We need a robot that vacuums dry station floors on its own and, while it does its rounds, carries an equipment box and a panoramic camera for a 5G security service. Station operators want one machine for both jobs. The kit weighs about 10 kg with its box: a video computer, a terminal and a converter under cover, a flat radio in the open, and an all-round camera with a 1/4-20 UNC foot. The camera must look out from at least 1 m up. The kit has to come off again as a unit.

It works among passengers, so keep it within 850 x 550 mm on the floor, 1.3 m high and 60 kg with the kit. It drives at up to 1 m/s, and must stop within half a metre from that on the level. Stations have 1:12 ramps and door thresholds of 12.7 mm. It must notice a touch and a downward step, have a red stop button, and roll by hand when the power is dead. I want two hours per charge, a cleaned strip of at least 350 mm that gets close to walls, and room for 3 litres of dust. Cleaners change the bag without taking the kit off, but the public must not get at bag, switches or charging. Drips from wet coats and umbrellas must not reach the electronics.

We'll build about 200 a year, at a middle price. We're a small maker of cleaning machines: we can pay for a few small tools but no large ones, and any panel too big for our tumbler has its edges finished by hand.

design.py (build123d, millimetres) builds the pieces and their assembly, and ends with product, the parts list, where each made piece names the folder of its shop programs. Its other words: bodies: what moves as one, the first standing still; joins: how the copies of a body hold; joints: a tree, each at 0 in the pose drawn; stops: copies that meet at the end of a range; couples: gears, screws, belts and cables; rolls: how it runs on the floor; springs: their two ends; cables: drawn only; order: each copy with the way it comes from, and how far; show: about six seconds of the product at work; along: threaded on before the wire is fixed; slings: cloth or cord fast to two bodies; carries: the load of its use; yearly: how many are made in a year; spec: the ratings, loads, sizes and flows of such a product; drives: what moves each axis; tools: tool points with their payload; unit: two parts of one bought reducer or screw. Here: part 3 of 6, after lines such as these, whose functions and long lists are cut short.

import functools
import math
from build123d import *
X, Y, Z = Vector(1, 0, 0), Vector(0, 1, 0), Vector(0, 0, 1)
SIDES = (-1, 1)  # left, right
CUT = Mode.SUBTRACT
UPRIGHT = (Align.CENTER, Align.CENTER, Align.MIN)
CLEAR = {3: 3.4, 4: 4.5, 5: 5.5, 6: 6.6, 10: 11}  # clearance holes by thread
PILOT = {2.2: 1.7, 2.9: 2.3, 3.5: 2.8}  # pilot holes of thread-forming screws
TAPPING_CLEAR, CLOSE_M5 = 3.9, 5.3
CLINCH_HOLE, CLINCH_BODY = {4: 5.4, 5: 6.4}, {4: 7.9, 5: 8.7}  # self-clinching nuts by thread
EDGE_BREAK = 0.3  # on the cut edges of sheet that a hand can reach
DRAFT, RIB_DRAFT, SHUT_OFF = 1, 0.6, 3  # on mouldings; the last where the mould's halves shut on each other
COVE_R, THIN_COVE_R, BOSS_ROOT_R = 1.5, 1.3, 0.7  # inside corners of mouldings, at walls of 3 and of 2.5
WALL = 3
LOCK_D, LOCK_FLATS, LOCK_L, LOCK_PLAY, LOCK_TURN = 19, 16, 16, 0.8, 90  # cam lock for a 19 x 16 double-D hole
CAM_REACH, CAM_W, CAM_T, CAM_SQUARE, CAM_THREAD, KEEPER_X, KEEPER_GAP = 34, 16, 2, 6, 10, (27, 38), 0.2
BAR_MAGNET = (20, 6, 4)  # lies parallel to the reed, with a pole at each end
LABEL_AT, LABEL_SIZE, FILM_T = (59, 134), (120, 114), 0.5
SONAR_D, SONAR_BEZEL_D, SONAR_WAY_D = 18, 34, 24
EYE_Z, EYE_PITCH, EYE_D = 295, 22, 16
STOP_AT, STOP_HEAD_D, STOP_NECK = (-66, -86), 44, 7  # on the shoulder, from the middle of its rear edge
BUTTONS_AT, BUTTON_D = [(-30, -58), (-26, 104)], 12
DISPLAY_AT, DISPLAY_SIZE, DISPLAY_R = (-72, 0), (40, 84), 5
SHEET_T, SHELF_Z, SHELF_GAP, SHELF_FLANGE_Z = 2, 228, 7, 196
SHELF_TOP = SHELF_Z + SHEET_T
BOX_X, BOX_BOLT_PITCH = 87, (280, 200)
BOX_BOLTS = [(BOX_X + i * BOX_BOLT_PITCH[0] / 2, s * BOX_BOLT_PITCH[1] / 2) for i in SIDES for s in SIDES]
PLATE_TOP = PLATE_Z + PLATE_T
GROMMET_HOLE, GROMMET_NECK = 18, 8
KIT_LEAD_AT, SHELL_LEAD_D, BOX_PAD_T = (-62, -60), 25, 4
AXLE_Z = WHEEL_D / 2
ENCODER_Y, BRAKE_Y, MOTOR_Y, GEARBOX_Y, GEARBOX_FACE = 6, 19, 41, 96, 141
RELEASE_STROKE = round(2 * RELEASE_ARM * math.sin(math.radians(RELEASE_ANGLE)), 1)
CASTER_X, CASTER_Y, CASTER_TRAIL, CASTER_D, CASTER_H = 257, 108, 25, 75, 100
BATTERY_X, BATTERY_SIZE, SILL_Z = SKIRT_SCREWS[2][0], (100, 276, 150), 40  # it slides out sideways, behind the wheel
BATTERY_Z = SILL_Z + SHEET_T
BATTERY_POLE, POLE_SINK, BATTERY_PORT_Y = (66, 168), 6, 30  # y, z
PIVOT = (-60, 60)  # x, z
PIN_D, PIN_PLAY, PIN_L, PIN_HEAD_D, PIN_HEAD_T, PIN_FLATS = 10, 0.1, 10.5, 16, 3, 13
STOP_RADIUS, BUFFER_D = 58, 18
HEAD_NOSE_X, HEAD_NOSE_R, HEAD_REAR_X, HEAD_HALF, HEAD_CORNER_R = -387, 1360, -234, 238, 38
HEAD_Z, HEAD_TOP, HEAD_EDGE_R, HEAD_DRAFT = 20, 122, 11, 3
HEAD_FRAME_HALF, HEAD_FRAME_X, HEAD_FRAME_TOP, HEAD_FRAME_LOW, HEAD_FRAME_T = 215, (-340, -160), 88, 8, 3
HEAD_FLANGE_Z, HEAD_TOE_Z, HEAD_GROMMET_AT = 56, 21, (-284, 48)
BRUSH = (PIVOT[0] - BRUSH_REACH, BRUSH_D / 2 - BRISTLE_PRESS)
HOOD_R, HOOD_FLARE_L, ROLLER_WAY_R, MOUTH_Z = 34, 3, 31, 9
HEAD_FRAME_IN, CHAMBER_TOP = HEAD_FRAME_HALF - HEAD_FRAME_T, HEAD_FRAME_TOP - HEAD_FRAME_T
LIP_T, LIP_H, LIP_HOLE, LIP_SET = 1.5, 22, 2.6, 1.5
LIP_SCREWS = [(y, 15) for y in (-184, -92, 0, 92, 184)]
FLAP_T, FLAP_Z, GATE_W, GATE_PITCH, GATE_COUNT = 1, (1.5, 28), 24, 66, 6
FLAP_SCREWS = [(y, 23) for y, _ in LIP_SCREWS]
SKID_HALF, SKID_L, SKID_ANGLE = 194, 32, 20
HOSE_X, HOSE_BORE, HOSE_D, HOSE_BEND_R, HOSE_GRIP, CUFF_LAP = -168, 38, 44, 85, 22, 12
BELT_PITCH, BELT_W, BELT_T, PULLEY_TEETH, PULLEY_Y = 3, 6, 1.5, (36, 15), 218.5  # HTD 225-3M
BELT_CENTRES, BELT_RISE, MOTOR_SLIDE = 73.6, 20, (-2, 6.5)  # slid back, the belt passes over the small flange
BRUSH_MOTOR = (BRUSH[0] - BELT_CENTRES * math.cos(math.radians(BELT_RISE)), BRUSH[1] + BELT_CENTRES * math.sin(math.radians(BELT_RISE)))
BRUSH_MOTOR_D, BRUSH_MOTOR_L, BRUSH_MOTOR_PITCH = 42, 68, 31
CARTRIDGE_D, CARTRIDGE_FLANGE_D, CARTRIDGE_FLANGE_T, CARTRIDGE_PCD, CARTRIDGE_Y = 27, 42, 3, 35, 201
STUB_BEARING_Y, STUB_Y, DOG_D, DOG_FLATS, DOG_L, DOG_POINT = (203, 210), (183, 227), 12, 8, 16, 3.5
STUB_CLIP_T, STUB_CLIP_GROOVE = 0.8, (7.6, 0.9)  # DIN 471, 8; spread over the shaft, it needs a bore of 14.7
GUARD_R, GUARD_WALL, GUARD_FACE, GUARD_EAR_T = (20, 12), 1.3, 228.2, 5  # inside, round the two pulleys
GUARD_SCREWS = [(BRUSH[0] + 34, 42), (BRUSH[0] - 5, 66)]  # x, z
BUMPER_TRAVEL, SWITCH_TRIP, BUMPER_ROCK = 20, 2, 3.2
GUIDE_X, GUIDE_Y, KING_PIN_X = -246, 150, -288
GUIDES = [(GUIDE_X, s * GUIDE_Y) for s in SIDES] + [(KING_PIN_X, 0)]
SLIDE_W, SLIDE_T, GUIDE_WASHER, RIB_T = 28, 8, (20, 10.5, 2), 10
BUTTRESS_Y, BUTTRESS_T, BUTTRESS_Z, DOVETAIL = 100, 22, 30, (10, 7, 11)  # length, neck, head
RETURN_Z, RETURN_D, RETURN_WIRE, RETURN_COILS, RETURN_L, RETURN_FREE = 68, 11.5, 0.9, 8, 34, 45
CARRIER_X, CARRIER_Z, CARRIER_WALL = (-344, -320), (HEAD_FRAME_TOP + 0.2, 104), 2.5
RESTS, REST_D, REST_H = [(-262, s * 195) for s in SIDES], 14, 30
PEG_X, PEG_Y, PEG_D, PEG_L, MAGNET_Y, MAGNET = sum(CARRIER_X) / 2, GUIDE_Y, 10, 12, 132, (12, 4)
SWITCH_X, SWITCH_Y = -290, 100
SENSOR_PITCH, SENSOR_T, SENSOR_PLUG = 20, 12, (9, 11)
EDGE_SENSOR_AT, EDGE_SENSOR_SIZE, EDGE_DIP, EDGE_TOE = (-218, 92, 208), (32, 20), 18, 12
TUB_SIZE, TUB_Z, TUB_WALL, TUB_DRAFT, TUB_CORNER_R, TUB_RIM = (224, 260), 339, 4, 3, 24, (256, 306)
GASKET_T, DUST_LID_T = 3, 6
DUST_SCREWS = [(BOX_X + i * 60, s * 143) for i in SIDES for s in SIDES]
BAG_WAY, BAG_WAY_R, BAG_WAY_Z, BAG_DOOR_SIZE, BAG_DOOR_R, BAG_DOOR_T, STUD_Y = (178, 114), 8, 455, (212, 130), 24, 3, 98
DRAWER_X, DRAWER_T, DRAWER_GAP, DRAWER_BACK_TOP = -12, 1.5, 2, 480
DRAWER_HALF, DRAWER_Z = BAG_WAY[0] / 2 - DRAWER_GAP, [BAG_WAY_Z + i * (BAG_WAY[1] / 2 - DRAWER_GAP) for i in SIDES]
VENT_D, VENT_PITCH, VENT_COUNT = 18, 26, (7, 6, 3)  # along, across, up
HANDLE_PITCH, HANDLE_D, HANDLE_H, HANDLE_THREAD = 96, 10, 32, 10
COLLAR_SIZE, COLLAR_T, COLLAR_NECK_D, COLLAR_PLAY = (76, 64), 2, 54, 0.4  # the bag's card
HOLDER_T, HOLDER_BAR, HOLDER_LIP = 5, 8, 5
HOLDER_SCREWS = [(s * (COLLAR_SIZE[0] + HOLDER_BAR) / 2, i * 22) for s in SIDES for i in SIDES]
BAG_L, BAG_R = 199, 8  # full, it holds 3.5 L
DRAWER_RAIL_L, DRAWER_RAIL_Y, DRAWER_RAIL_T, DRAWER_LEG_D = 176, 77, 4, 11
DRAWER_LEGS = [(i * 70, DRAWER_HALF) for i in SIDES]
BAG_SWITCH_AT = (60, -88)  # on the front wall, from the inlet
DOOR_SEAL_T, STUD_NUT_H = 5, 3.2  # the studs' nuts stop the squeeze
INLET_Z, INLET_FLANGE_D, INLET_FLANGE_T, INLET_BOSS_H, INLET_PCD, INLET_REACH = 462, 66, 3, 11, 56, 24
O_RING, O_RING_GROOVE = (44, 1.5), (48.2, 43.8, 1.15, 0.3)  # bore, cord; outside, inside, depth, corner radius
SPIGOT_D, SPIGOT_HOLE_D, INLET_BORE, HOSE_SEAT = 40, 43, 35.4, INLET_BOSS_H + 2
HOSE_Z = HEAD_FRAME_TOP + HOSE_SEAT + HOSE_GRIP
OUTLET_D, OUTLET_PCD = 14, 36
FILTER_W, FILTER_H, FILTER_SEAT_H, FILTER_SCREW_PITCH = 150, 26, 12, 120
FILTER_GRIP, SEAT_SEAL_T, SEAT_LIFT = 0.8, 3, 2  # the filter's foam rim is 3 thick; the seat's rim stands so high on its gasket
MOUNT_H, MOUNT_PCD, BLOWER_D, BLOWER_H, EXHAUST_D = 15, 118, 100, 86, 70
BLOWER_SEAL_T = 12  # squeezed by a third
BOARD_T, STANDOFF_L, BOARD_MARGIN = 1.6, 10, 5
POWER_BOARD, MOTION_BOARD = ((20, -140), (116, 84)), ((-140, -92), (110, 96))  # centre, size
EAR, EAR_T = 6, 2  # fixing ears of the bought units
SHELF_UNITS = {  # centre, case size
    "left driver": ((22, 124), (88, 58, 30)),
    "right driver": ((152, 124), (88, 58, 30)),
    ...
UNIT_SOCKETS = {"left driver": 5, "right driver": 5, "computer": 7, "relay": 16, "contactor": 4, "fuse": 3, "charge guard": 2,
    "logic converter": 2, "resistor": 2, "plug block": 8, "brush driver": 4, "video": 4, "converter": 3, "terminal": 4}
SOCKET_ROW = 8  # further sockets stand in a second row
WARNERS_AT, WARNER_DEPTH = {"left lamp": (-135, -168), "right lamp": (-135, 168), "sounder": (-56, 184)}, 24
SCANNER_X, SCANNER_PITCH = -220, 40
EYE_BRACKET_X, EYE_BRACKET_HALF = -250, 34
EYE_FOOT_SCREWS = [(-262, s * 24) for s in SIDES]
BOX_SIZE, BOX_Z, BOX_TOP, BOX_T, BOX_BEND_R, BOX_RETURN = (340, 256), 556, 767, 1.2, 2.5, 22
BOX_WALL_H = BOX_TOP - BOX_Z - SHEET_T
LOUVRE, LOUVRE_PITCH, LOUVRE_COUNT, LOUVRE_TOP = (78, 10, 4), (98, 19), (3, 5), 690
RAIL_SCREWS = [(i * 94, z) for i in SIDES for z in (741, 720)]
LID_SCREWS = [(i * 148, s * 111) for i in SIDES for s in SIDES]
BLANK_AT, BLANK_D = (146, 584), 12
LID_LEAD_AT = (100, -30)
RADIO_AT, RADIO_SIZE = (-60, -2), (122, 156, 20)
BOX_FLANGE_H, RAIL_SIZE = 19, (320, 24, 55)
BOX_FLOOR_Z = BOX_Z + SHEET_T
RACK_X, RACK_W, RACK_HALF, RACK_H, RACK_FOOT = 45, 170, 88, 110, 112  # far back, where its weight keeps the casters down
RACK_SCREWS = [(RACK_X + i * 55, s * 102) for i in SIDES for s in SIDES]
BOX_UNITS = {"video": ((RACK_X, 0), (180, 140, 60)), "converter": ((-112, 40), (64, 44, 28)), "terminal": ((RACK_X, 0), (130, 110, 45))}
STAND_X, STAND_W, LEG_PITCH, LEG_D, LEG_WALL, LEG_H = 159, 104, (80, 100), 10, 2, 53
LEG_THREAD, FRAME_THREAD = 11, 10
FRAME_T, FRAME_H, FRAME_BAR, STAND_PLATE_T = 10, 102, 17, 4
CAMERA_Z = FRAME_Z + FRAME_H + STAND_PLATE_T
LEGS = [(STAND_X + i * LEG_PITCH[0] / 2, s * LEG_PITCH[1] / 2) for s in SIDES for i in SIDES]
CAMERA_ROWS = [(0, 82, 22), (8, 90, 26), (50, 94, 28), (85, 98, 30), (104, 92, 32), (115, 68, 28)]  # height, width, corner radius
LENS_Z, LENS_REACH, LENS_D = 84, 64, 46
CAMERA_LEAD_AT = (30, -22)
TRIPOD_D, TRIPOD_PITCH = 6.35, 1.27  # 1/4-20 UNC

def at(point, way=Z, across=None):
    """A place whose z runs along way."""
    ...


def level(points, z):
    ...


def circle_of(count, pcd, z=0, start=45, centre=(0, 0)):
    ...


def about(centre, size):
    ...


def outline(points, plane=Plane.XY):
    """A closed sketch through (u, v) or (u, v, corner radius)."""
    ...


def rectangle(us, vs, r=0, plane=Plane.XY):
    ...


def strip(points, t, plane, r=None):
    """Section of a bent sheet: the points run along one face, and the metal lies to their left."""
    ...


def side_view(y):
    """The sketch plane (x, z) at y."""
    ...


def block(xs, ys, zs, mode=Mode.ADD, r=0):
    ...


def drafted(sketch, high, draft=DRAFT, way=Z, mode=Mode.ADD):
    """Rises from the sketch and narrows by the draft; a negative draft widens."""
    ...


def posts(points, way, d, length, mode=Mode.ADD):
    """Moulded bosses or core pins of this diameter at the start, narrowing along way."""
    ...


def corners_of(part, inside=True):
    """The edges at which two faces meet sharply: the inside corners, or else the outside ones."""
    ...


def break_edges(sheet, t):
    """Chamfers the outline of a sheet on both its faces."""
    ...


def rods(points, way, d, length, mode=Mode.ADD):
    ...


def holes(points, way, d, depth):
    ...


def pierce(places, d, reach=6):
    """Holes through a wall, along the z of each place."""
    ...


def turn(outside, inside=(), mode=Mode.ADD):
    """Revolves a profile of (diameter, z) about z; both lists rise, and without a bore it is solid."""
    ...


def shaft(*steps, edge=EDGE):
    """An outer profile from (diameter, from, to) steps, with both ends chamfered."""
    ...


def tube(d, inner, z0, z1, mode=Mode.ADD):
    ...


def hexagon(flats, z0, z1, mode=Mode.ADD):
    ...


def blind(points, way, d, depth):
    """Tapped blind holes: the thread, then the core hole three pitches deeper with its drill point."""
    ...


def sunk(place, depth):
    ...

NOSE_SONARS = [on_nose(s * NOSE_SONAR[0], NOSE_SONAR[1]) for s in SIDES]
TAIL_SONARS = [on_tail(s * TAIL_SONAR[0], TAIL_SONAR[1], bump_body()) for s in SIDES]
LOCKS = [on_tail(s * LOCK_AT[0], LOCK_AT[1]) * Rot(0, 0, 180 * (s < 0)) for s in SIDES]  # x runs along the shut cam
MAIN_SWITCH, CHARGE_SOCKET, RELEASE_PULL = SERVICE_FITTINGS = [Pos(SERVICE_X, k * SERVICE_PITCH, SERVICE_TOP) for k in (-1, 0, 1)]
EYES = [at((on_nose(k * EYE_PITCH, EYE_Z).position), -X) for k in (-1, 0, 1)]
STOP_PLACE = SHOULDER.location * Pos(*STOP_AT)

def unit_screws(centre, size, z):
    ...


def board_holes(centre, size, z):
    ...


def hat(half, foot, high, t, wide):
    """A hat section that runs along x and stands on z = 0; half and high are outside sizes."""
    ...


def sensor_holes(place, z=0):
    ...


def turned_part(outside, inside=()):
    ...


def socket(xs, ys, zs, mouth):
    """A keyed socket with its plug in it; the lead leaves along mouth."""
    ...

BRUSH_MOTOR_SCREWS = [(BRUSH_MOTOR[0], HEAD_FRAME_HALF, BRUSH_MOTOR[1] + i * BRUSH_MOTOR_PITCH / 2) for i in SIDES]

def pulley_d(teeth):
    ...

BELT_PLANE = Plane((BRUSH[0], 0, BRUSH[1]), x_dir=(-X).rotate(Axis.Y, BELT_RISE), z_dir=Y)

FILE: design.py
def round_pulleys(big, small, plane=Plane.XY):
    """The outline round two circles, on the brush's axis and the motor's."""
    lean = math.degrees(math.acos((big - small) / BELT_CENTRES))
    ends = [[Vector(x, 0) + Vector(r, 0).rotate(Axis.Z, s * lean) for s in SIDES] for x, r in ((0, big), (BELT_CENTRES, small))]
    with BuildSketch(plane) as sketch:
        with BuildLine():
            ThreePointArc(ends[0][0], (-big, 0), ends[0][1])
            Line(ends[0][1], ends[1][1])
            ThreePointArc(ends[1][1], (BELT_CENTRES + small, 0), ends[1][0])
            Line(ends[1][0], ends[0][0])
        make_face()
    return sketch.sketch


def make_belt():
    with BuildPart() as belt:
        for grow, mode in ((BELT_T, Mode.ADD), (0, CUT)):
            extrude(round_pulleys(*(pulley_d(n) / 2 + grow for n in PULLEY_TEETH)), amount=BELT_W, dir=Z, mode=mode)
    return belt.part


def make_belt_guard():
    """Shut all round; its lower side rises toward the front, and rides over what it meets."""
    seat, deep = BELT_PLANE.offset(HEAD_FRAME_HALF), GUARD_FACE - HEAD_FRAME_HALF
    ears = [(x, HEAD_FRAME_HALF, z) for x, z in GUARD_SCREWS]
    with BuildPart() as guard:
        extrude(round_pulleys(*(r + GUARD_WALL for r in GUARD_R), seat), amount=deep + GUARD_WALL, dir=Y)
        rods(ears, Y, 10, GUARD_EAR_T)
        for x, z in GUARD_SCREWS:
            across = Vector(BRUSH[1] - z, x - BRUSH[0]).normalized() * 5
            web = [tuple(Vector(p) + across * s)[:2] for p, s in ((BRUSH, 1), ((x, z), 1), ((x, z), -1), (BRUSH, -1))]
            extrude(outline(web, side_view(HEAD_FRAME_HALF)), amount=GUARD_EAR_T, dir=Y)
        extrude(round_pulleys(*GUARD_R, seat), amount=deep, dir=Y, mode=CUT)
        holes([seat.origin], Y, CARTRIDGE_FLANGE_D + 1, CARTRIDGE_FLANGE_T + 0.2)
        holes(ears, Y, CLEAR[3], GUARD_EAR_T)
        holes(BRUSH_MOTOR_SCREWS, Y, 12, 2.5)  # clears the motor's screws
    return guard.part


def make_brush_motor():
    """Its face lies on z = 0, and the shaft points to +z."""
    long = BRUSH_MOTOR_L
    with BuildPart() as motor:
        turn([(BRUSH_MOTOR_D - 4, -long), (BRUSH_MOTOR_D, 2 - long), (BRUSH_MOTOR_D, 0), (22, 0), (22, 2)],
            [(0, -long), (0, 3 - long), (5.1, 3 - long), (5.1, 10 - long), (22, 10 - long), (22, -8), (5.1, -8), (5.1, 2)])
        holes(circle_of(2, BRUSH_MOTOR_PITCH, start=0), -Z, 3, 6)
        socket((6, 18), (-7, 7), (-long - 6, -long + 1), -Z)
    return motor.part


def make_brush_rotor():
    long, tip = BRUSH_MOTOR_L, STUB_Y[1] - HEAD_FRAME_IN
    with BuildPart() as rotor:
        turn([(5, 4 - long), (5, 10.2 - long), (21, 10.2 - long), (21, -8.2), (5, -8.2), (5, tip)])
        block((2, 5), (-5, 5), (tip - 12, tip), CUT)
    return rotor.part


def lip_blank(zs, t, slot=0):
    with BuildPart() as part:
        block(about(0, 2 * HEAD_FRAME_IN - 2), zs, (0, t), r=1)
        if slot:
            for y, z in LIP_SCREWS:
                block(about(y, LIP_HOLE), about(z, LIP_HOLE + slot), (0, t), CUT, 1)
        else:
            holes(level(LIP_SCREWS, 0), Z, LIP_HOLE, t)
    return part.part


def make_lip():
    """Its slots set it down on the floor."""
    return lip_blank((0.1, LIP_H), LIP_T, 2 * LIP_SET)


def make_lip_clamp():
    return lip_blank((MOUTH_Z, LIP_H), SHEET_T)


def make_flap():
    """Litter passes its gates, and its tongues fold back under the hood's wall for a step."""
    with BuildPart() as flap:
        block(about(0, 2 * HEAD_FRAME_IN - 2), FLAP_Z, (0, FLAP_T), r=1)
        for k in range(GATE_COUNT):
            block(about(GATE_PITCH * (k - (GATE_COUNT - 1) / 2), GATE_W), (-5, MOUTH_Z), (0, FLAP_T), CUT, 4)
        holes(level(FLAP_SCREWS, 0), Z, LIP_HOLE, FLAP_T)
    return flap.part


def make_skid():
    """Clamps the flap. Its ramp ends in front of the hood's wall in a round heel, and lifts the head over what the rollers miss."""
    rise, r = math.radians(SKID_ANGLE), 2 * SHEET_T
    heel = HEAD_FRAME_LOW + r - r / math.tan(math.pi / 4 - rise / 2)
    with BuildPart() as skid:
        extrude(strip([(heel + SKID_L * math.sin(rise), SKID_L * math.cos(rise)), (heel, 0), (FLAP_Z[1], 0)], SHEET_T, Plane.YZ),
            amount=SKID_HALF, both=True)
        holes(level(FLAP_SCREWS, 0), Z, LIP_HOLE, SHEET_T)
    return skid.part


def dovetail(y, grow=0, mode=Mode.ADD):
    (long, neck, head), x = DOVETAIL, CARRIER_X[0]
    half = [(x, neck / 2 + grow), (x - long - grow, head / 2 + grow)]
    extrude(outline([(u, y + v) for u, v in half] + [(u, y - v) for u, v in half[::-1]], Plane.XY.offset(CARRIER_Z[0])),
        amount=CARRIER_Z[1] - CARRIER_Z[0], dir=Z, mode=mode)


def make_bumper_carrier():
    """Lies on the head frame, which takes a weight on the cover. Hit on a corner, it rocks about the middle pin and does not jam."""
    (x0, x1), (z0, z1), wall, half = CARRIER_X, CARRIER_Z, CARRIER_WALL, GUIDE_Y + SLIDE_W / 2
    sway, rib_end = (GUIDE_X - KING_PIN_X) * math.tan(math.radians(BUMPER_ROCK)), GUIDE_X - BUMPER_TRAVEL - GUIDE_WASHER[0] / 2 - 2
    with BuildPart() as carrier:
        block((x0, x1), (-half, half), (z0, z1))
        block((x0 + wall, x1 - wall), about(0, 2 * (half - wall)), (z0, z1 - wall), CUT)
        for x, y in GUIDES:
            block((x1 - wall, x + PIN_D + 1), about(y, SLIDE_W), (z0, z0 + SLIDE_T))
        for s in SIDES:
            dovetail(s * BUTTRESS_Y)
            extrude(outline([(x0, z1), (x0, z0), (rib_end, z0), (rib_end, z0 + SLIDE_T), (x1, z1)], side_view(s * GUIDE_Y)), amount=RIB_T / 2,
                both=True)
            block((x1 - 1, SWITCH_X - SWITCH_TRIP), about(s * SWITCH_Y, 2), (HEAD_FRAME_TOP + 7, z1))  # breaks the beam of a bumper switch
            rods([(PEG_X, s * PEG_Y, z0)], Z, PEG_D + 10, z1 - z0)
            rods([(PEG_X, s * MAGNET_Y, z1)], -Z, MAGNET[0] + 4, MAGNET[1] + wall)
            holes([(PEG_X, s * MAGNET_Y, z1)], -Z, MAGNET[0] + 0.2, MAGNET[1])
            block((GUIDE_X - BUMPER_TRAVEL - PIN_D / 2 - 1, GUIDE_X + (PIN_D - PIN_PLAY) / 2), about(s * GUIDE_Y, PIN_D + 0.5 + 2 * sway), (z0, z1),
                CUT, 3)
        block((KING_PIN_X - BUMPER_TRAVEL - PIN_D / 2 - 1, KING_PIN_X + PIN_D / 2 + 1), about(0, PIN_D + 0.5), (z0, z1), CUT, PIN_D / 2)
        # On the left the peg has a round hole; on the right a slot takes up the scatter.
        holes([(PEG_X, -PEG_Y, z0)], Z, PEG_D + 0.5, z1 - z0)
        block(about(PEG_X, PEG_D + 0.5), about(PEG_Y, PEG_D + 2.5), (z0, z1), CUT, PEG_D / 2)
    return carrier.part

def make_buttress():
    """Bonded on the carrier's dovetail. It seats a spring, and leads a knock on the cover's nose into the frame's flange."""
    x0, (z0, z1), stop = CARRIER_X[0], CARRIER_Z, HEAD_FRAME_X[0] - BUMPER_TRAVEL
    nose = lambda z: (HEAD_NOSE_X + WALL + (z - HEAD_Z) * math.tan(math.radians(HEAD_DRAFT)) + 0.5
        + (BUTTRESS_Y + BUTTRESS_T / 2) ** 2 / (2 * HEAD_NOSE_R))
    side = [(nose(z1), z1), (nose(BUTTRESS_Z), BUTTRESS_Z), (nose(BUTTRESS_Z) + 5, BUTTRESS_Z), (stop, HEAD_FLANGE_Z), (stop, z0), (x0, z0), (x0, z1)]
    with BuildPart() as buttress:
        extrude(outline(side, side_view(0)), amount=BUTTRESS_T / 2, both=True)
        dovetail(0, 0.2, CUT)
        with Locations(at((stop, 0, RETURN_Z), -X)):  # the pocket flares, since the bumper rocks
            Cone(RETURN_D / 2 + 2, RETURN_D / 2 + 0.5, RETURN_L - BUMPER_TRAVEL, align=UPRIGHT, mode=CUT)
    return buttress.part


REST, REST_PILOT = shaft((REST_D, 0, REST_H), edge=1), 14


def make_cover_rest():
    """Stands just under the head cover, and leads a weight on it into the head frame."""
    with BuildPart() as rest:
        turn(REST, [(PILOT[3.5], 0), (PILOT[3.5], REST_PILOT), (0, REST_PILOT + 0.3 * PILOT[3.5]), (0, REST_H)])
    return rest.part


def make_drop_sensor():
    """Its back lies on z = 0, and it looks along -y."""
    with BuildPart() as sensor:
        block(about(0, SENSOR_PITCH + 8), (-9, 5), (0, SENSOR_T), r=1.5)
        rods([(i * 6, -9, SENSOR_T - 4) for i in SIDES], -Y, 7, 2)
        holes(sensor_holes(Location()), Z, CLEAR[3], SENSOR_T)
        socket(about(SENSOR_PLUG[0], 7), (4, SENSOR_PLUG[1] - 1), about(SENSOR_T / 2, 8), Y)
    return sensor.part


def make_edge_sensor():
    """Its side lies on z = 0, and it looks along -x."""
    long, high = EDGE_SENSOR_SIZE
    with BuildPart() as sensor:
        block(about(0, long), about(0, high), (0, SENSOR_T), r=2)
        rods([(-long / 2, i * 4, SENSOR_T / 2) for i in SIDES], -X, 7, 0.5)
        holes(sensor_holes(Location()), Z, CLEAR[3], SENSOR_T)
        socket((long / 2 - 1, long / 2 + 4), about(0, 8), about(SENSOR_T / 2, 8), X)
    return sensor.part


def make_bumper_switch():
    with BuildPart() as switch:
        block((-4, 4), about(0, SENSOR_PITCH + 7), (0, EAR_T), r=2)
        block((-3, 3), (-6.5, 6.5), (0, 13))
        block((-3, 3), (-2.5, 2.5), (5, 13), CUT)
        holes([(0, s * SENSOR_PITCH / 2, 0) for s in SIDES], Z, CLEAR[3], EAR_T)
        socket((3, 9), (-4, 4), (0, 5), X)
    return switch.part


# ---- Dust system, with the chamber's axis at x = BOX_X

TUB_LEAN = math.tan(math.radians(TUB_DRAFT))
INLET = at((BOX_X - TUB_SIZE[0] / 2 + (PLATE_TOP - INLET_Z) * TUB_LEAN, 0, INLET_Z), (-X).rotate(Axis.Y, -TUB_DRAFT), Y)
INLET_SCREWS = [INLET * Pos(p) for p in circle_of(4, INLET_PCD)]
BAG_DOOR = at((BOX_X + TUB_SIZE[0] / 2 - (PLATE_TOP - BAG_WAY_Z) * TUB_LEAN, 0, BAG_WAY_Z), X.rotate(Axis.Y, TUB_DRAFT), Y)
STUDS = [BAG_DOOR * Pos(s * STUD_Y, 0) for s in SIDES]
HANDLE = BAG_DOOR * Pos(0, 0, STUD_NUT_H + BAG_DOOR_T)
HANDLE_FEET = [(s * HANDLE_PITCH / 2, 0, 0) for s in SIDES]
HANDLE_SCREWS = [sunk(HANDLE * Pos(p), BAG_DOOR_T + DRAWER_T) for p in HANDLE_FEET]
COLLAR = at((DRAWER_X + DRAWER_T, 0, INLET_Z + (DRAWER_X + DRAWER_T - INLET.position.X) * TUB_LEAN), X, Y)  # in the drawer, with y upward
DRAWER_RAILS = [Pos(BOX_X, 0, 0) * Rot(0, 0, a) for a in (180, 0)]
DRAWER_RAIL_SCREWS = [(p * Pos(*leg, TUB_Z)).position for p in DRAWER_RAILS for leg in DRAWER_LEGS]
BAG_SWITCH = INLET * Pos(BAG_SWITCH_AT[0], -BAG_SWITCH_AT[1])
OUTLETS = circle_of(6, OUTLET_PCD, TUB_Z, centre=(BOX_X, 0)) + [(BOX_X, 0, TUB_Z)]
TUB_FLOOR = TUB_Z + TUB_WALL
FILTER_SCREWS = circle_of(4, FILTER_SCREW_PITCH * math.sqrt(2), TUB_Z, centre=(BOX_X, 0))


def tub_body(inset, reach):
    """The tub with a plate round its mouth that reaches so far; inset by its wall, it is the room inside."""
    rim, floor = PLATE_TOP + inset, TUB_Z + inset
    level_at = lambda z, less: rectangle(about(BOX_X, TUB_SIZE[0] - 2 * less), about(0, TUB_SIZE[1] - 2 * less), TUB_CORNER_R - less,
        Plane.XY.offset(z))
    with BuildPart() as body:
        loft([level_at(z, inset + (PLATE_TOP - z) * TUB_LEAN) for z in (floor, rim)])
        fillet(body.faces().sort_by(Axis.Z)[0].edges(), 12 - inset)
        block(about(BOX_X, reach[0]), about(0, reach[1]), (rim, rim + 20))
        fillet(body.faces().filter_by(Plane.XY).sort_by(Axis.Z)[1].inner_wires()[0].edges(), 2 + inset)
    return body.part


def make_dust_chamber():
    with BuildPart() as tub:
        add(tub_body(0, TUB_RIM))
        add(tub_body(TUB_WALL, (400, 400)), mode=CUT)
        holes(level(DUST_SCREWS, PLATE_TOP), Z, CLEAR[4], TUB_WALL)
        holes(OUTLETS, Z, OUTLET_D, TUB_WALL)
        holes(FILTER_SCREWS + DRAWER_RAIL_SCREWS, Z, TAPPING_CLEAR, TUB_WALL)
        pierce([BAG_SWITCH], BUTTON_D + 0.2)
        pierce([INLET], SPIGOT_HOLE_D)
        pierce(INLET_SCREWS, TAPPING_CLEAR)
        extrude(rectangle(about(0, BAG_WAY[0]), about(BAG_WAY_Z, BAG_WAY[1]), BAG_WAY_R, Plane.YZ.offset(BOX_X)), amount=TUB_SIZE[0], dir=X,
            mode=CUT)
        pierce(STUDS, CLEAR[4])
    return tub.part


def bag_cover(t, hole, open_):
    with BuildPart() as part:
        block(about(0, BAG_DOOR_SIZE[0]), about(0, BAG_DOOR_SIZE[1]), (0, t), r=BAG_DOOR_R)  # the corners pass under the deck's screws
        holes([(s * STUD_Y, 0, 0) for s in SIDES], Z, hole, t)
        if open_:
            block(about(0, BAG_WAY[0] + 1), about(0, BAG_WAY[1] + 1), (0, t), CUT, BAG_WAY_R)
        else:
            holes(HANDLE_FEET, Z, CLEAR[4], t)
    return part.part


def make_bag_door():
    """The drawer's front: it faces the hatch, and the suction draws it onto its gasket."""
    return bag_cover(BAG_DOOR_T, 6, False)


def make_bag_drawer():
    """Holds the full bag to a size that passes the way, and 19 off the filter; the air leaves by floor, sides and open top."""
    (low, top), half, t = DRAWER_Z, DRAWER_HALF, DRAWER_T
    door = sunk(HANDLE, BAG_DOOR_T).position
    back = lambda z: door.X + (z - door.Z) * TUB_LEAN
    x0, x1 = DRAWER_X + 3 * t, back(low) - 3 * t
    with BuildPart() as drawer:
        extrude(strip([(-half, top - BAG_R), (-half, low), (half, low), (half, top - BAG_R)], t, Plane.YZ.offset(x0)), amount=x1 - x0, dir=X)
        extrude(strip([(DRAWER_X, top), (DRAWER_X, low), (back(low), low), (back(DRAWER_BACK_TOP), DRAWER_BACK_TOP)], t, side_view(0)),
            amount=half - 3 * t, both=True)
        with Locations(((x0 + x1) / 2, 0, low)), GridLocations(VENT_PITCH, VENT_PITCH, *VENT_COUNT[:2]):
            Cylinder(VENT_D / 2, 4 * t, mode=CUT)
        with Locations(at(((x0 + x1) / 2, 0, BAG_WAY_Z), Y, X)), GridLocations(VENT_PITCH, VENT_PITCH, *VENT_COUNT[::2]):
            Cylinder(VENT_D / 2, BAG_WAY[0], mode=CUT)
        pierce([COLLAR], SPIGOT_D + 8)
        pierce([COLLAR * Pos(*p) for p in HOLDER_SCREWS], LIP_HOLE)
        pierce(HANDLE_SCREWS, CLEAR[4])
    return drawer.part


def make_collar_holder():
    """The bag's card slides into its grooves from above, so that the drawer pushes it onto the spigot and pulls it off again."""
    (half, high), play = (size / 2 for size in COLLAR_SIZE), COLLAR_PLAY
    groove = [(half + play, -high), (half + play, high - 4), (half + 2, high)]
    with BuildPart() as holder:
        block(about(0, 2 * (half + HOLDER_BAR)), (-high - HOLDER_BAR, high), (0, HOLDER_T), r=3)
        block(about(0, 2 * (half - HOLDER_LIP)), (3 - high, 2 * high), (0, HOLDER_T), CUT, 6)
        extrude(outline(groove + [(-u, v) for u, v in groove[::-1]]), amount=COLLAR_T + play, dir=Z, mode=CUT)
        holes(level(HOLDER_SCREWS, 0), Z, PILOT[2.2], HOLDER_T)
    return holder.part


def make_drawer_rail():
    """Stands on the chamber's floor beside the filter, which lifts out between the two; ledge and fence have a lead-in at each end."""
    end, top, t, fence = DRAWER_RAIL_L / 2, DRAWER_Z[0], DRAWER_RAIL_T, DRAWER_HALF + 0.7
    ledge = [(end, top - 2 * t), (end, top - t), (end - 12, top)]
    guide = [(end, fence + t), (end, fence + t - 1.5), (end - 12, fence)]
    with BuildPart() as rail:
        extrude(outline(ledge + [(-x, z) for x, z in ledge[::-1]], side_view(DRAWER_RAIL_Y)), amount=fence + t - DRAWER_RAIL_Y, dir=Y)
        extrude(outline(guide + [(-x, y) for x, y in guide[::-1]], Plane.XY.offset(top - 2 * t)), amount=5 * t, dir=Z)
        rods(level(DRAWER_LEGS, TUB_FLOOR), Z, DRAWER_LEG_D, top - t - TUB_FLOOR)
        holes(level(DRAWER_LEGS, TUB_FLOOR), Z, PILOT[3.5], 11)
    return rail.part


def make_drawer_handle():
    (left, right), rise = HANDLE_FEET, Z * (HANDLE_H - HANDLE_D / 2)
    with BuildPart() as handle:
        with BuildLine() as path:
            FilletPolyline(left, Vector(left) + rise, Vector(right) + rise, right, radius=HANDLE_D)
        with BuildSketch(Plane(left)):
            Circle(HANDLE_D / 2)
        sweep(path=path.line)
        holes(HANDLE_FEET, Z, 4, HANDLE_THREAD)
    return handle.part


def make_bag_switch():
    """Feels the suction between bag and filter, which rises when the bag is full or the hose blocked."""
    with BuildPart() as switch:
        turn([(BUTTON_D, -10), (BUTTON_D, 0), (20, 0), (20, 4), (30, 4), (30, 18)])
        holes([(0, 0, -10)], Z, 3, 12)
        socket((-4, 4), (-3, 3), (17, 22), Z)
    return switch.part


def make_door_gasket():
    return bag_cover(DOOR_SEAL_T, 8.5, True)


def dust_cover(t, open_):
    with BuildPart() as part:
        block(about(0, TUB_RIM[0]), about(0, TUB_RIM[1]), (0, t), r=10)
        holes([(x - BOX_X, y, 0) for x, y in DUST_SCREWS], Z, CLEAR[4], t)
        if open_:
            block(about(0, TUB_SIZE[0] + 4), about(0, TUB_SIZE[1] + 4), (0, t), CUT, TUB_CORNER_R)
    return part.part


def make_dust_gasket():
    return dust_cover(GASKET_T + 1, True)


def make_dust_lid():
    return dust_cover(DUST_LID_T, False)


def make_hose_spigot():
    """One at each end of the hose, whose cuff goes on its upper spigot; in the dust chamber the bag goes on its lower one."""
    low, high, lean = -TUB_WALL - INLET_REACH, HOSE_SEAT + HOSE_GRIP, 2 * math.tan(math.radians(RIB_DRAFT))
    root = SPIGOT_D + high * lean
    outside = [(root + low * lean - 2, low), (root + (low + 3) * lean, low + 3), (root, 0), (INLET_FLANGE_D, 0),
        (INLET_FLANGE_D, INLET_FLANGE_T), (root, INLET_FLANGE_T), (SPIGOT_D, high - 1), (SPIGOT_D - 1.4, high)]
    with BuildPart() as inlet:
        turn(outside, [(INLET_BORE - low * lean, low), (INLET_BORE, 0), (INLET_BORE + high * lean, high)])
        fillet(corners_of(inlet.part), THIN_COVE_R)
        posts(circle_of(4, INLET_PCD, 1), Z, 7, INLET_BOSS_H - 1)
        fillet(corners_of(inlet.part), BOSS_ROOT_R)
        tube(*O_RING_GROOVE[:2], 0, O_RING_GROOVE[2], CUT)
        fillet(corners_of(inlet.part), O_RING_GROOVE[3])
        posts(circle_of(4, INLET_PCD), Z, PILOT[3.5] + 0.1, INLET_BOSS_H, CUT)
    return inlet.part


def make_hose():
    mouth = Plane(INLET * Pos(0, 0, HOSE_SEAT + HOSE_GRIP))
    knee = mouth.origin + mouth.z_dir * ((HOSE_X - mouth.origin.X) / mouth.z_dir.X)
    ribs = [(HOSE_D + 3 * (k % 2), HOSE_Z + CUFF_LAP + 4 + 4 * k) for k in range(55)]
    with BuildPart() as hose:
        with BuildLine() as path:
            FilletPolyline((HOSE_X, 0, HOSE_Z), knee, mouth.origin, radius=HOSE_BEND_R)
        with BuildSketch(Plane((HOSE_X, 0, HOSE_Z))):
            Circle(HOSE_D / 2)
            Circle(HOSE_BORE / 2, mode=CUT)
        sweep(path=path.line)
        revolve(outline([(HOSE_X + d / 2 - 0.5, z) for d, z in ribs] + [(HOSE_X + HOSE_BORE / 2 + 1, z) for _, z in (ribs[-1], ribs[0])],
            Plane.XZ), Axis((HOSE_X, 0, 0), Z))
    return hose.part


def make_hose_cuff():
    end, socket_d = HOSE_GRIP + CUFF_LAP, HOSE_D + 0.1
    outside = [(HOSE_D, 0), (HOSE_D, HOSE_GRIP - 4), (HOSE_D + 5, HOSE_GRIP - 1), (HOSE_D + 5, end)]
    return turned_part(outside, [(HOSE_BORE, 0), (HOSE_BORE, HOSE_GRIP), (socket_d, HOSE_GRIP), (socket_d, end)])


def make_o_ring():
    with BuildPart() as seal:
        Torus(sum(O_RING) / 2, O_RING[1] / 2)
    return seal.part


def make_hose_clip():
    r = HOSE_D / 2 - 0.2
    with BuildPart() as clip:
        tube(2 * r + 1.4, 2 * r, -4.5, 4.5)
        block((r + 0.3, r + 10), (-7, 7), (-5.5, 5.5), r=2)
        rods([(r + 5.5, 7, 0)], Y, 7, 8)
    return clip.part


def make_dust_bag():
    """Full, as the drawer shapes it; its card lies on z = 0, with y upward."""
    half, near = DRAWER_HALF - DRAWER_T - 0.5, HOLDER_T + 0.2
    low, top = DRAWER_Z[0] + DRAWER_T - COLLAR.position.Z, DRAWER_Z[1] - COLLAR.position.Z
    with BuildPart() as bag:
        block((-half, half), (low, top), (near, near + BAG_L))
        fillet(bag.edges(), BAG_R)
        offset(amount=-1, mode=CUT)
        block(about(0, COLLAR_SIZE[0]), about(0, COLLAR_SIZE[1]), (0, COLLAR_T), r=4)
        rods([(0, 0, 0)], Z, COLLAR_NECK_D, near + 1)
        holes([(0, 0, 0)], Z, SPIGOT_D, near + 1)
    return bag.part


def make_filter_seat():
    outer, feet, ledge = about(0, FILTER_W + 5.5), circle_of(4, FILTER_SCREW_PITCH * math.sqrt(2)), FILTER_SEAT_H - 2.5
    pocket = about(0, FILTER_W - 2 * FILTER_GRIP)
    with BuildPart() as seat:
        drafted(rectangle(outer, outer, 8.75, Plane.XY.offset(SEAT_LIFT)), FILTER_SEAT_H + 12 - SEAT_LIFT, RIB_DRAFT)
        drafted(rectangle(pocket, pocket, 6, Plane.XY.offset(FILTER_SEAT_H)), 12, -RIB_DRAFT, mode=CUT)
        drafted(rectangle(about(0, FILTER_W + 0.5), about(0, FILTER_W + 0.5), 6), ledge, mode=CUT)
        fillet(corners_of(seat.part), THIN_COVE_R)
        posts(level([p[:2] for p in feet], ledge), -Z, 7.2, ledge)
        fillet(corners_of(seat.part), BOSS_ROOT_R)
        posts(feet, Z, PILOT[3.5] + 0.1, ledge + 0.5, CUT)
        posts([(0, 0, ledge)], Z, FILTER_W - 12, 2.5, CUT)
    return seat.part


def make_seat_gasket():
    with BuildPart() as gasket:
        block(about(0, FILTER_W + 10), about(0, FILTER_W + 10), (0, SEAT_SEAL_T), r=11)
        block(about(0, FILTER_W - 4), about(0, FILTER_W - 4), (0, SEAT_SEAL_T), CUT, 4)
    return gasket.part


def make_filter():
    with BuildPart() as cassette:
        block(about(0, FILTER_W), about(0, FILTER_W), (0, FILTER_H), r=6)
        with Locations((0, 0, FILTER_H)), GridLocations(10, 0, 13, 1):
            Box(4, FILTER_W - 16, 2 * (FILTER_H - 4), mode=CUT)
    return cassette.part


def make_blower():
    with BuildPart() as case:
        turn([(62, 0), (62, 48), (BLOWER_D, 54), (BLOWER_D, BLOWER_H)],
            [(0, 0), (0, 4), (8.1, 4), (8.1, 10), (31, 10), (31, 46), (8.1, 46), (8.1, 60), (BLOWER_D - 6, 60),
            (BLOWER_D - 6, BLOWER_H - 3), (44, BLOWER_H - 3), (44, BLOWER_H)])
        feet = circle_of(3, MOUNT_PCD, start=0)
        for k in range(3):
            extrude(rectangle((25, MOUNT_PCD / 2 + 7), (-8, 8), 6, Plane.XY.rotated((0, 0, 120 * k))), amount=3, dir=Z)
        holes(feet, Z, CLEAR[4], 3)
        with Locations((0, 0, 66)), PolarLocations(BLOWER_D / 2 - 2, 12):
            Box(10, 16, 8, mode=CUT)  # exhaust slots
        socket((-38, -29), (-8, 8), (12, 24), -X)
    return case.part


def make_impeller():
    with BuildPart() as impeller:
        turn([(8, 4.2), (8, 10.2), (30, 10.2), (30, 45.8), (8, 45.8), (8, 62), (84, 62), (84, 64), (14, 64), (10, 76)])
        with Locations((0, 0, 63)), PolarLocations(27, 9):
            Box(28, 1.2, 14, rotation=(0, 0, 35), align=UPRIGHT)
    return impeller.part


def make_rubber_mount():
    with BuildPart() as mount:
        turn([(4, -10), (4, 0), (15, 0), (15, MOUNT_H)])
        holes([(0, 0, MOUNT_H)], -Z, 4, 6)
    return mount.part


def make_blower_gasket():
    return turned_part([(90, 0), (90, BLOWER_SEAL_T)], [(56, 0), (56, BLOWER_SEAL_T)])


def make_silencer():
    with BuildPart() as sleeve:
        tube(164, 140, 0, TUB_Z - SHELF_TOP)
        holes([(0, 0, MOUNT_H + 18)], -X, 14, 90)
    return sleeve.part



def board(size):
    with BuildPart() as part:
        block(about(0, size[0]), about(0, size[1]), (0, BOARD_T))
        holes(board_holes((0, 0), size, 0), Z, 3.2, BOARD_T)
    return part.part


def make_power_board():
    return board(POWER_BOARD[1])


def make_motion_board():
    return board(MOTION_BOARD[1])


def socket_spots(size, count):
    row = min(count, SOCKET_ROW)
    return [(size[0] * ((k % row + 0.5) / row - 0.5), SIDES[k // row] * (size[1] / 2 - 8)) for k in range(count)]


def unit(size, sockets, screw=4, fins=0):
    """A bought unit with two fixing ears, and a row of sockets along the -y edge of its top."""
    long, wide, high = size
    with BuildPart() as case:
        block(about(0, long), about(0, wide), (0, high), r=3)
        block(about(0, long + 4 * EAR), about(0, min(wide - 8, 30)), (0, EAR_T), r=3)
        holes(unit_screws((0, 0), size, 0), Z, CLEAR[screw], EAR_T)
        for k in range(fins):
            block(about(0, long), about(wide / 2 - 6 - 7 * k, 4), (high - 8, high), CUT)
        for x, y in socket_spots(size, sockets):
            socket(about(x, min(long / min(sockets, SOCKET_ROW) - 1, 14)), about(y, 10), (high - 1, high + 6), Z)
    return case.part


def named_unit(name, fins=0):
    return unit((SHELF_UNITS | BOX_UNITS)[name][1], UNIT_SOCKETS[name], fins=fins)


def make_battery():
    long, wide, high = BATTERY_SIZE
    with BuildPart() as pack:
        block(about(0, long), about(0, wide), (0, high), r=8)
        chamfer(pack.edges().group_by(Axis.Z)[0] + pack.edges().group_by(Axis.Z)[-1], 2.5)
        for y in (-BATTERY_POLE[0], BATTERY_PORT_Y, BATTERY_POLE[0]):
            pole = (long / 2, y, BATTERY_POLE[1] - BATTERY_Z)
            holes([pole], -X, 24, POLE_SINK + 4)  # poles and data port are sunk, so that they pass the bay's mouth
            rods([Vector(pole) - X * POLE_SINK], -X, 12, 5)
    return pack.part


def make_scanner():
    """It hangs from z = 0, with its window low."""
    with BuildPart() as scanner:
        block(about(0, 50), about(0, 50), (-34, 0), r=4)
        turn([(40, -70), (44, -67), (44, -60), (38, -58), (42, -36), (48, -34)])
        holes(circle_of(4, SCANNER_PITCH * math.sqrt(2)), -Z, 3, 7)
        socket((-6, 6), (-30, -24), (-32, -22), -Y)
    return scanner.part


def make_depth_camera():
    """Its back lies on z = 0, and it looks along +z."""
    with BuildPart() as camera:
        block(about(0, 76), about(0, 26), (0, 24), r=9)
        for eye in EYES:
            rods([(eye.position.Y, 0, 24)], Z, EYE_D - 2, EYE_BRACKET_X - SHEET_T - eye.position.X - 24.5)
        holes([(s * EYE_PITCH, 0, 0) for s in SIDES], Z, 3, 6)
        socket((-43, -37), (-5, 5), (1, 9), -X)
    return camera.part


def make_camera_bracket():
    toe = EYE_FOOT_SCREWS[0][0] - 7
    with BuildPart() as bracket:
        extrude(strip([(toe, SHELF_TOP), (EYE_BRACKET_X, SHELF_TOP), (EYE_BRACKET_X, EYE_Z + 12)], SHEET_T, side_view(0)),
            amount=EYE_BRACKET_HALF, both=True)
        holes(level(EYE_FOOT_SCREWS, SHELF_TOP), Z, CLEAR[4], SHEET_T)
        holes([(EYE_BRACKET_X, s * EYE_PITCH, EYE_Z) for s in SIDES], -X, CLEAR[3], SHEET_T)
    return bracket.part


def panel_part(head, d, depth):
    """A fitting for a round hole: its head stands on z = 0, and its threaded barrel ends in a socket."""
    with BuildPart() as part:
        turn([(d, -depth), (d, 0), *head])
        socket((-4, 4), (-3, 3), (-depth - 3, -depth + 1), -Z)
    return part.part


def make_sonar():
    """Its transducer lies in a dished bezel."""
    return panel_part([(SONAR_BEZEL_D, 0), (SONAR_BEZEL_D, 1), (SONAR_BEZEL_D - 3, 2.5), (SONAR_BEZEL_D - 5, 2.5), (SONAR_D - 2, 1)], SONAR_D, 16)


def make_turn_lamp():
    return panel_part([(29, 0), (29, 4), (26, 4), (26, 18), (20, 24), (10, 26)], 22, WARNER_DEPTH)


def make_sounder():
    return panel_part([(30, 0), (30, 12), (27, 14), (8, 14), (8, 8)], 22, WARNER_DEPTH)


def make_key_switch():
    with BuildPart() as switch:
        add(panel_part([(15, 0), (15, 1.5), (13, 3)], BUTTON_D, 18))
        block(about(0, 1.6), about(0, 6), (-4, 3), CUT)  # keyway
    return switch.part


def make_stop_switch():
    return panel_part([(30, 0), (30, 2), (24, 2), (24, STOP_NECK)], 22, 42)


def make_stop_head():
    return turned_part([(STOP_HEAD_D - 3, 0), (STOP_HEAD_D, 1.5), (STOP_HEAD_D, 6), (STOP_HEAD_D - 5, 9.5), (STOP_HEAD_D - 18, 11.5)])


def make_main_switch():
    with BuildPart() as switch:
        add(panel_part([(34, 0), (34, 3), (26, 3), (26, 6)], 22, 30))
        block((-4, 4), (-15, 15), (6, 16), r=3)
    return switch.part


def make_charge_socket():
    with BuildPart() as part:
        add(panel_part([(29, 0), (29, 3), (25, 5)], 22, 24))
        holes(circle_of(3, 9, 5), -Z, 3, 10)
    return part.part


def make_release_barrel():
    with BuildPart() as barrel:
        add(panel_part([(28, 0), (28, 3)], 22, 30))
        turn([(14, -26), (14, RELEASE_STROKE - 22), (8.1, RELEASE_STROKE - 22), (8.1, 3)], mode=CUT)
    return barrel.part


def make_release_knob():
    return turned_part([(13.8, -25), (13.8, -22), (8, -22), (8, 3), (14, 3), (14, 8), (30, 10), (30, 15), (24, 17)])


def panel_nut(d):
    return hex_nut(d, d + 5, 3.5)


def make_display():
    """Its flange is taped under the shoulder, and its glass stands in the window."""
    long, wide = DISPLAY_SIZE
    with BuildPart() as display:
        block(about(0, long + 14), about(0, wide + 14), (-9, 0), r=4)
        block(about(0, long - 1.5), about(0, wide - 1.5), (0, WALL + FILM_T), r=DISPLAY_R)
        socket((-20, -12), (-38, -24), (-14, -8), -Z)
    return display.part


def grommet(t):
    """For a sheet of this thickness that lies on z = 0; a cable tie round its slit neck grips the leads."""
    d = GROMMET_HOLE
    top = t + 2 + GROMMET_NECK
    neck = [(d - 1, t + 2), (d - 1, top - 5), (d + 1, top - 5), (d + 1, top - 1.5), (d - 1, top - 1.5), (d - 1, top)]
    return turned_part([(d + 2, -2), (d + 4, 0), (d, 0), (d, t), (d + 5, t), (d + 3, t + 2), *neck], [(d - 4, -2), (d - 4, top)])


# ---- Equipment box, with its middle on x = 0

LOUVRES = [(LOUVRE_PITCH[0] * (i - (LOUVRE_COUNT[0] - 1) / 2), LOUVRE_TOP - LOUVRE_PITCH[1] * k) for i in range(LOUVRE_COUNT[0])
    for k in range(LOUVRE_COUNT[1])]


def hood(sink, broken=False):
    """One louvre, open toward -y, on a sheet whose outer face is z = 0."""
    long, wide, high = LOUVRE
    with BuildPart() as form:
        extrude(outline([(-wide / 2, -sink), (wide / 2, -sink), (-wide / 2, high - sink)], Plane.YZ), amount=long / 2, both=True)
        extrude(outline([(-long / 2, -sink), (long / 2, -sink), (long / 2 - high, high - sink), (high - long / 2, high - sink)], Plane.XZ),
            amount=wide / 2, both=True, mode=Mode.INTERSECT)
        if broken:
            chamfer(form.faces().sort_by(Axis.Y)[0].edges().sort_by(Axis.Z)[1:], EDGE_BREAK)
    return form.part


def make_box_side(louvres=True, broken=True):
    x, y = BOX_SIZE[0] / 2, -BOX_SIZE[1] / 2
    with BuildPart() as side:
        extrude(strip([(-x, y + BOX_RETURN), (-x, y), (x, y), (x, y + BOX_RETURN)], BOX_T, Plane.XY.offset(BOX_Z), BOX_BEND_R),
            amount=BOX_WALL_H, dir=Z)
        if broken:
            break_edges(side.part, BOX_T)
        holes([(u, y, z) for u, z in RAIL_SCREWS], Y, CLEAR[4], BOX_T)
        holes([(BLANK_AT[0], y, BLANK_AT[1])], Y, BLANK_D, BOX_T)
        if louvres:
            outer, inner = hood(0, broken), hood(BOX_T)
            with Locations(*[at((u, y, z), -Y, X) for u, z in LOUVRES]):
                add(outer)
                add(inner, mode=CUT)
    return side.part


def make_box_end():
    with BuildPart() as end:
        block(about(0, BOX_SIZE[1] - 2 * (BOX_T + BOX_BEND_R) - 1), (0, BOX_WALL_H), (0, BOX_T))
    return end.part


BOX_FLOOR_UNITS = [p for name in ("video", "converter") for p in unit_screws(*BOX_UNITS[name], BOX_FLOOR_Z + EAR_T)]


def make_box_floor():
    x, y, top = BOX_SIZE[0] / 2 - 2 * BOX_T, BOX_SIZE[1] / 2 - BOX_T, BOX_Z + BOX_FLANGE_H
    with BuildPart() as floor:
        extrude(strip([(-y, top), (-y, BOX_Z), (y, BOX_Z), (y, top)], SHEET_T, Plane.YZ), amount=x - 3 * SHEET_T, both=True)
        extrude(strip([(-x, top), (-x, BOX_Z), (x, BOX_Z), (x, top)], SHEET_T, side_view(0)), amount=y - 3 * SHEET_T, both=True)
        holes([(u - BOX_X, v, BOX_Z) for u, v in BOX_BOLTS], Z, CLEAR[6], SHEET_T)
        holes([(KIT_LEAD_AT[0] - BOX_X, KIT_LEAD_AT[1], BOX_Z)], Z, GROMMET_HOLE, SHEET_T)
        holes([(*p[:2], BOX_Z) for p in RACK_SCREWS + BOX_FLOOR_UNITS], Z, CLINCH_HOLE[4], SHEET_T)
    return floor.part


def make_box_rack():
    with BuildPart() as rack:
        hat(RACK_HALF, RACK_FOOT, RACK_H, SHEET_T, RACK_W)
        holes([(x - RACK_X, y, 0) for x, y in RACK_SCREWS], Z, CLEAR[4], SHEET_T)
        holes(unit_screws((0, 0), BOX_UNITS["terminal"][1], RACK_H), -Z, CLINCH_HOLE[4], SHEET_T)
    return rack.part


def make_lid_rail():
    (long, wide, deep), y, top = RAIL_SIZE, BOX_T - BOX_SIZE[1] / 2, BOX_TOP - SHEET_T
    with BuildPart() as rail:
        extrude(strip([(y + wide, top), (y, top), (y, top - deep)], SHEET_T, Plane.YZ), amount=long / 2, both=True)
        holes([(x, y, z) for x, z in RAIL_SCREWS], Y, CLINCH_HOLE[4], SHEET_T)
        holes([(u, v, top) for u, v in LID_SCREWS if v < 0], -Z, CLINCH_HOLE[4], SHEET_T)
    return rail.part


def make_box_lid(broken=True):
    with BuildPart() as lid:
        block(about(0, BOX_SIZE[0]), about(0, BOX_SIZE[1]), (0, SHEET_T), r=BOX_T + BOX_BEND_R)
        if broken:
            break_edges(lid.part, SHEET_T)
        holes(level(LID_SCREWS, 0), Z, CLEAR[4], SHEET_T)
        holes([(x - BOX_X, y, 0) for x, y in LEGS], Z, CLEAR[5], SHEET_T)
        holes(level([LID_LEAD_AT], 0), Z, GROMMET_HOLE, SHEET_T)
    return lid.part


def make_blank_plug():
    return turned_part([(BLANK_D - 1, -4), (BLANK_D + 1, -BOX_T), (BLANK_D, -BOX_T), (BLANK_D, 0), (BLANK_D + 5, 0), (BLANK_D + 4, 1.5)])


def make_radio():
    long, wide, high = RADIO_SIZE
    with BuildPart() as radio:
        block(about(0, long), about(0, wide), (0, high), r=8)
        fillet(radio.edges().group_by(Axis.Z)[-1], 3)
        block((-long / 2 + 14, long / 2 - 22), (-wide / 2 + 16, -wide / 2 + 46), (high - 2, high), CUT, 4)
        block((long / 2 - 40, long / 2), (wide / 2 - 70, wide / 2), (high - 7, high), CUT)
        holes([(22 - long / 2, -wide / 2, 6)], Y, 6, 8)  # socket
    return radio.part


def make_radio_plug():
    with BuildPart() as plug:
        block((-12, 12), (-12, 0), (-5, 5), r=2)
        rods([(12, -6, 0)], X, 6, 3)
        rods([(0, 0, 0)], Y, 6, 7)
    return plug.part


# ---- Stand and camera

def make_stand_leg():
    return turned_part([(LEG_D, 0), (LEG_D, LEG_H)], [(LEG_D - 2 * LEG_WALL, 0), (LEG_D - 2 * LEG_WALL, LEG_H)])


def make_stand_frame():
    """It lies flat, with y upward."""
    with BuildPart() as frame:
        extrude(outline([(-STAND_W / 2, 0, 5), (STAND_W / 2, 0, 5), (STAND_W / 2, FRAME_H), (-STAND_W / 2, FRAME_H)]), amount=FRAME_T / 2,
            both=True)
        block(about(0, STAND_W - 2 * FRAME_BAR), (FRAME_BAR, FRAME_H - FRAME_BAR), about(0, FRAME_T), CUT, 4)
        blind([(i * LEG_PITCH[0] / 2, 0, 0) for i in SIDES], Y, 5, LEG_THREAD)
        blind([(i * LEG_PITCH[0] / 2, FRAME_H, 0) for i in SIDES], -Y, 4, FRAME_THREAD)
    return frame.part


def make_stand_plate():
    with BuildPart() as plate:
        block(about(0, STAND_W), about(0, LEG_PITCH[1] + FRAME_T), (0, STAND_PLATE_T), r=1)
        holes([(x - STAND_X, y, 0) for x, y in LEGS], Z, CLEAR[4], STAND_PLATE_T)
        holes(level([CAMERA_LEAD_AT], 0), Z, 14, STAND_PLATE_T)
        holes([(0, 0, 0)], Z, 6.8, STAND_PLATE_T)
    return plate.part

def make_camera():
    with BuildPart() as camera:
        loft([rectangle(about(0, w), about(0, w), r, Plane.XY.offset(z)) for z, w, r in CAMERA_ROWS])
        for way in (X, Y, -X, -Y):
            rods([Z * LENS_Z], way, LENS_D + 6, LENS_REACH - 10)
        holes([(0, 0, 0)], Z, TRIPOD_D, 9)
        holes(level([CAMERA_LEAD_AT], 0), Z, 9, 2)  # socket
    return camera.part


def make_lens():
    with BuildPart() as lens:
        with BuildSketch(Plane.XZ):
            with BuildLine():
                Polyline((0, 10), (0, 0), (LENS_D / 2, 0))
                TangentArc((0, 10), (LENS_D / 2, 0), tangent=(1, 0))
            make_face()
        revolve(axis=Axis.Z)
    return lens.part


# ---- Standard parts

STANDOFF_D = 4.2
HEADS = {  # head diameter, height, key
    "ISO4762": {3: (5.5, 3, 2.5), 4: (7, 4, 3), 5: (8.5, 5, 4), 6: (10, 6, 5)},
    "ISO7380": {3: (5.7, 1.65, 2), 4: (7.6, 2.2, 2.5), 5: (9.5, 2.75, 3), 6: (10.5, 3.3, 4)},
}


@functools.cache
def screw(kind, d, length):
    across, high, key = HEADS[kind][d]
    head = [(across, 0.9 * high), (0.9 * across, high)] if kind == "ISO4762" else [(across, 0.15 * high), (0.9 * across, 0.4 * high),
        (0.5 * across, high)]
    with BuildPart() as part:
        turn([(0.78 * d, -length), (d, 0.12 * d - length), (d, 0), (across, 0), *head])
        hexagon(key, 0.45 * high, high, CUT)
    return part.part


def cap_screw(d, length):
    return screw("ISO4762", d, length)


def button_screw(d, length):
    return screw("ISO7380", d, length)


@functools.cache
def tapping_screw(d, length):
    return turned_part([(0.2 * d, -length), (d, 0.8 * d - length), (d, 0), (1.9 * d, 0), (1.9 * d, 0.48 * d), (1.25 * d, 0.83 * d)])


def make_sunk_screw():
    with BuildPart() as part:
        turn([(3, -6), (3, -1.86), (6.72, 0)])
        hexagon(2, -1.1, 0, CUT)
    return part.part


def make_thumb_screw():
    return turned_part([(4, -20), (4, 0), (8, 0), (8, 6), (16, 6), (16, 9.5)])


def make_thumb_nut():
    return turned_part([(8, 0), (8, 5.2), (16, 5.2), (16, 9.2)], [(4, 0), (4, 9.2)])


def make_tripod_screw():
    with BuildPart() as part:
        turn([(TRIPOD_D, -9.5), (TRIPOD_D, 0), (11, 0), (11, 1), (6, 3.4)])
        hexagon(4, 1.2, 3.4, CUT)
    return part.part


def set_screw(length):
    return turned_part([(2.3, -length), (3, 0.36 - length), (3, 0)])


def ring(d, inner, z0, z1):
    return turned_part([(d, z0), (d, z1)], [(inner, z0), (inner, z1)])


def inner_ring(sizes):
    return ring(sizes[1], sizes[0], 0, sizes[3])


def outer_ring(sizes):
    return ring(sizes[2], sizes[1] + 0.6, 0, sizes[3])


@functools.cache
def clinch_nut(d):
    return turned_part([(CLINCH_HOLE[d], -0.9), (CLINCH_HOLE[d], 0), (CLINCH_BODY[d], 0), (CLINCH_BODY[d], 2)], [(d, -0.9), (d, 2)])


def hex_nut(d, flats, high):
    with BuildPart() as nut:
        hexagon(flats, 0, high)
        holes([(0, 0, 0)], Z, d, high)
    return nut.part


def lock_nut(d, flats, high, crown_h):
    with BuildPart() as nut:
        add(hex_nut(d, flats, high))
        turn([(0.94 * flats, high), (0.8 * flats, crown_h)], [(d, high), (d, crown_h)])
    return nut.part


def make_magnet():
    return turned_part(shaft((MAGNET[0], 0, MAGNET[1]), edge=0.2))


def make_switch_magnet():
    with BuildPart() as magnet:
        Box(*BAR_MAGNET, align=UPRIGHT)
        chamfer(magnet.edges(), 0.2)
    return magnet.part


def make_stub_clip():
    """Pliers spread it by its eyes and pass it along the shaft."""
    eyes = [(5.4, s * 2.2, 0) for s in SIDES]
    with BuildPart() as clip:
        rods([(0, 0, 0)], Z, STUB_CLIP_GROOVE[0] + 3, STUB_CLIP_T)
        rods(eyes, Z, 2.8, STUB_CLIP_T)
        holes([(0, 0, 0)], Z, STUB_CLIP_GROOVE[0], STUB_CLIP_T)
        holes(eyes, Z, 1.2, STUB_CLIP_T)
        block((0, 8), (-0.6, 0.6), (0, STUB_CLIP_T), CUT)
    return clip.part


# ---- Places

def on_axle(y):
    """Left and right, this far from the centre plane."""
    return [at((0, s * y, AXLE_Z), Y * s, Z) for s in SIDES]


def both(x, y, z, outward=1):
    """Left and right, with z pointing outward or inward."""
    return [at((x, s * y, z), Y * s * outward, X) for s in SIDES]


def places(points, way=Z):
    return [at(p, way) for p in points]


def on_brush(y, way=Y):
    return at((BRUSH[0], y, BRUSH[1]), way, X)


def in_box(points):
    return [(BOX_X + x, *rest) for x, *rest in points]


BUFFER_AT = (PIVOT[0], PIVOT[1] + STOP_RADIUS)
BOX_HALVES = [Pos(BOX_X, 0, 0) * Rot(0, 0, turn_by) for turn_by in (0, 180)]
MOTOR_FACE = at((BRUSH_MOTOR[0], HEAD_FRAME_IN, BRUSH_MOTOR[1]), Y, Z)
MOTOR_PULLEY = MOTOR_FACE * Pos(0, 0, PULLEY_Y - HEAD_FRAME_IN)
SET_SCREW_Z = BELT_W / 2 + 1.5
*LAMPS, SOUNDER = WARNERS = places(level(WARNERS_AT.values(), SHELF_Z), -Z)
PANEL_NUTS = [sunk(STOP_PLACE, WALL)] + [sunk(p, SHEET_T) for p in SERVICE_FITTINGS + WARNERS]
CAMS = [sunk(p, LOCK_L + 0.1 + CAM_T) for p in LOCKS]
BRAKES = both(0, BRAKE_Y, AXLE_Z)
CASTERS = [Pos(CASTER_X, s * CASTER_Y, 0) for s in SIDES]
SONARS = NOSE_SONARS + TAIL_SONARS
CAMERA = Pos(STAND_X, 0, CAMERA_Z)
RADIO = Pos(BOX_X + RADIO_AT[0], RADIO_AT[1], BOX_TOP)
TERMINAL_Z, RAIL_INSIDE = BOX_FLOOR_Z + RACK_H, BOX_T + SHEET_T - BOX_SIZE[1] / 2
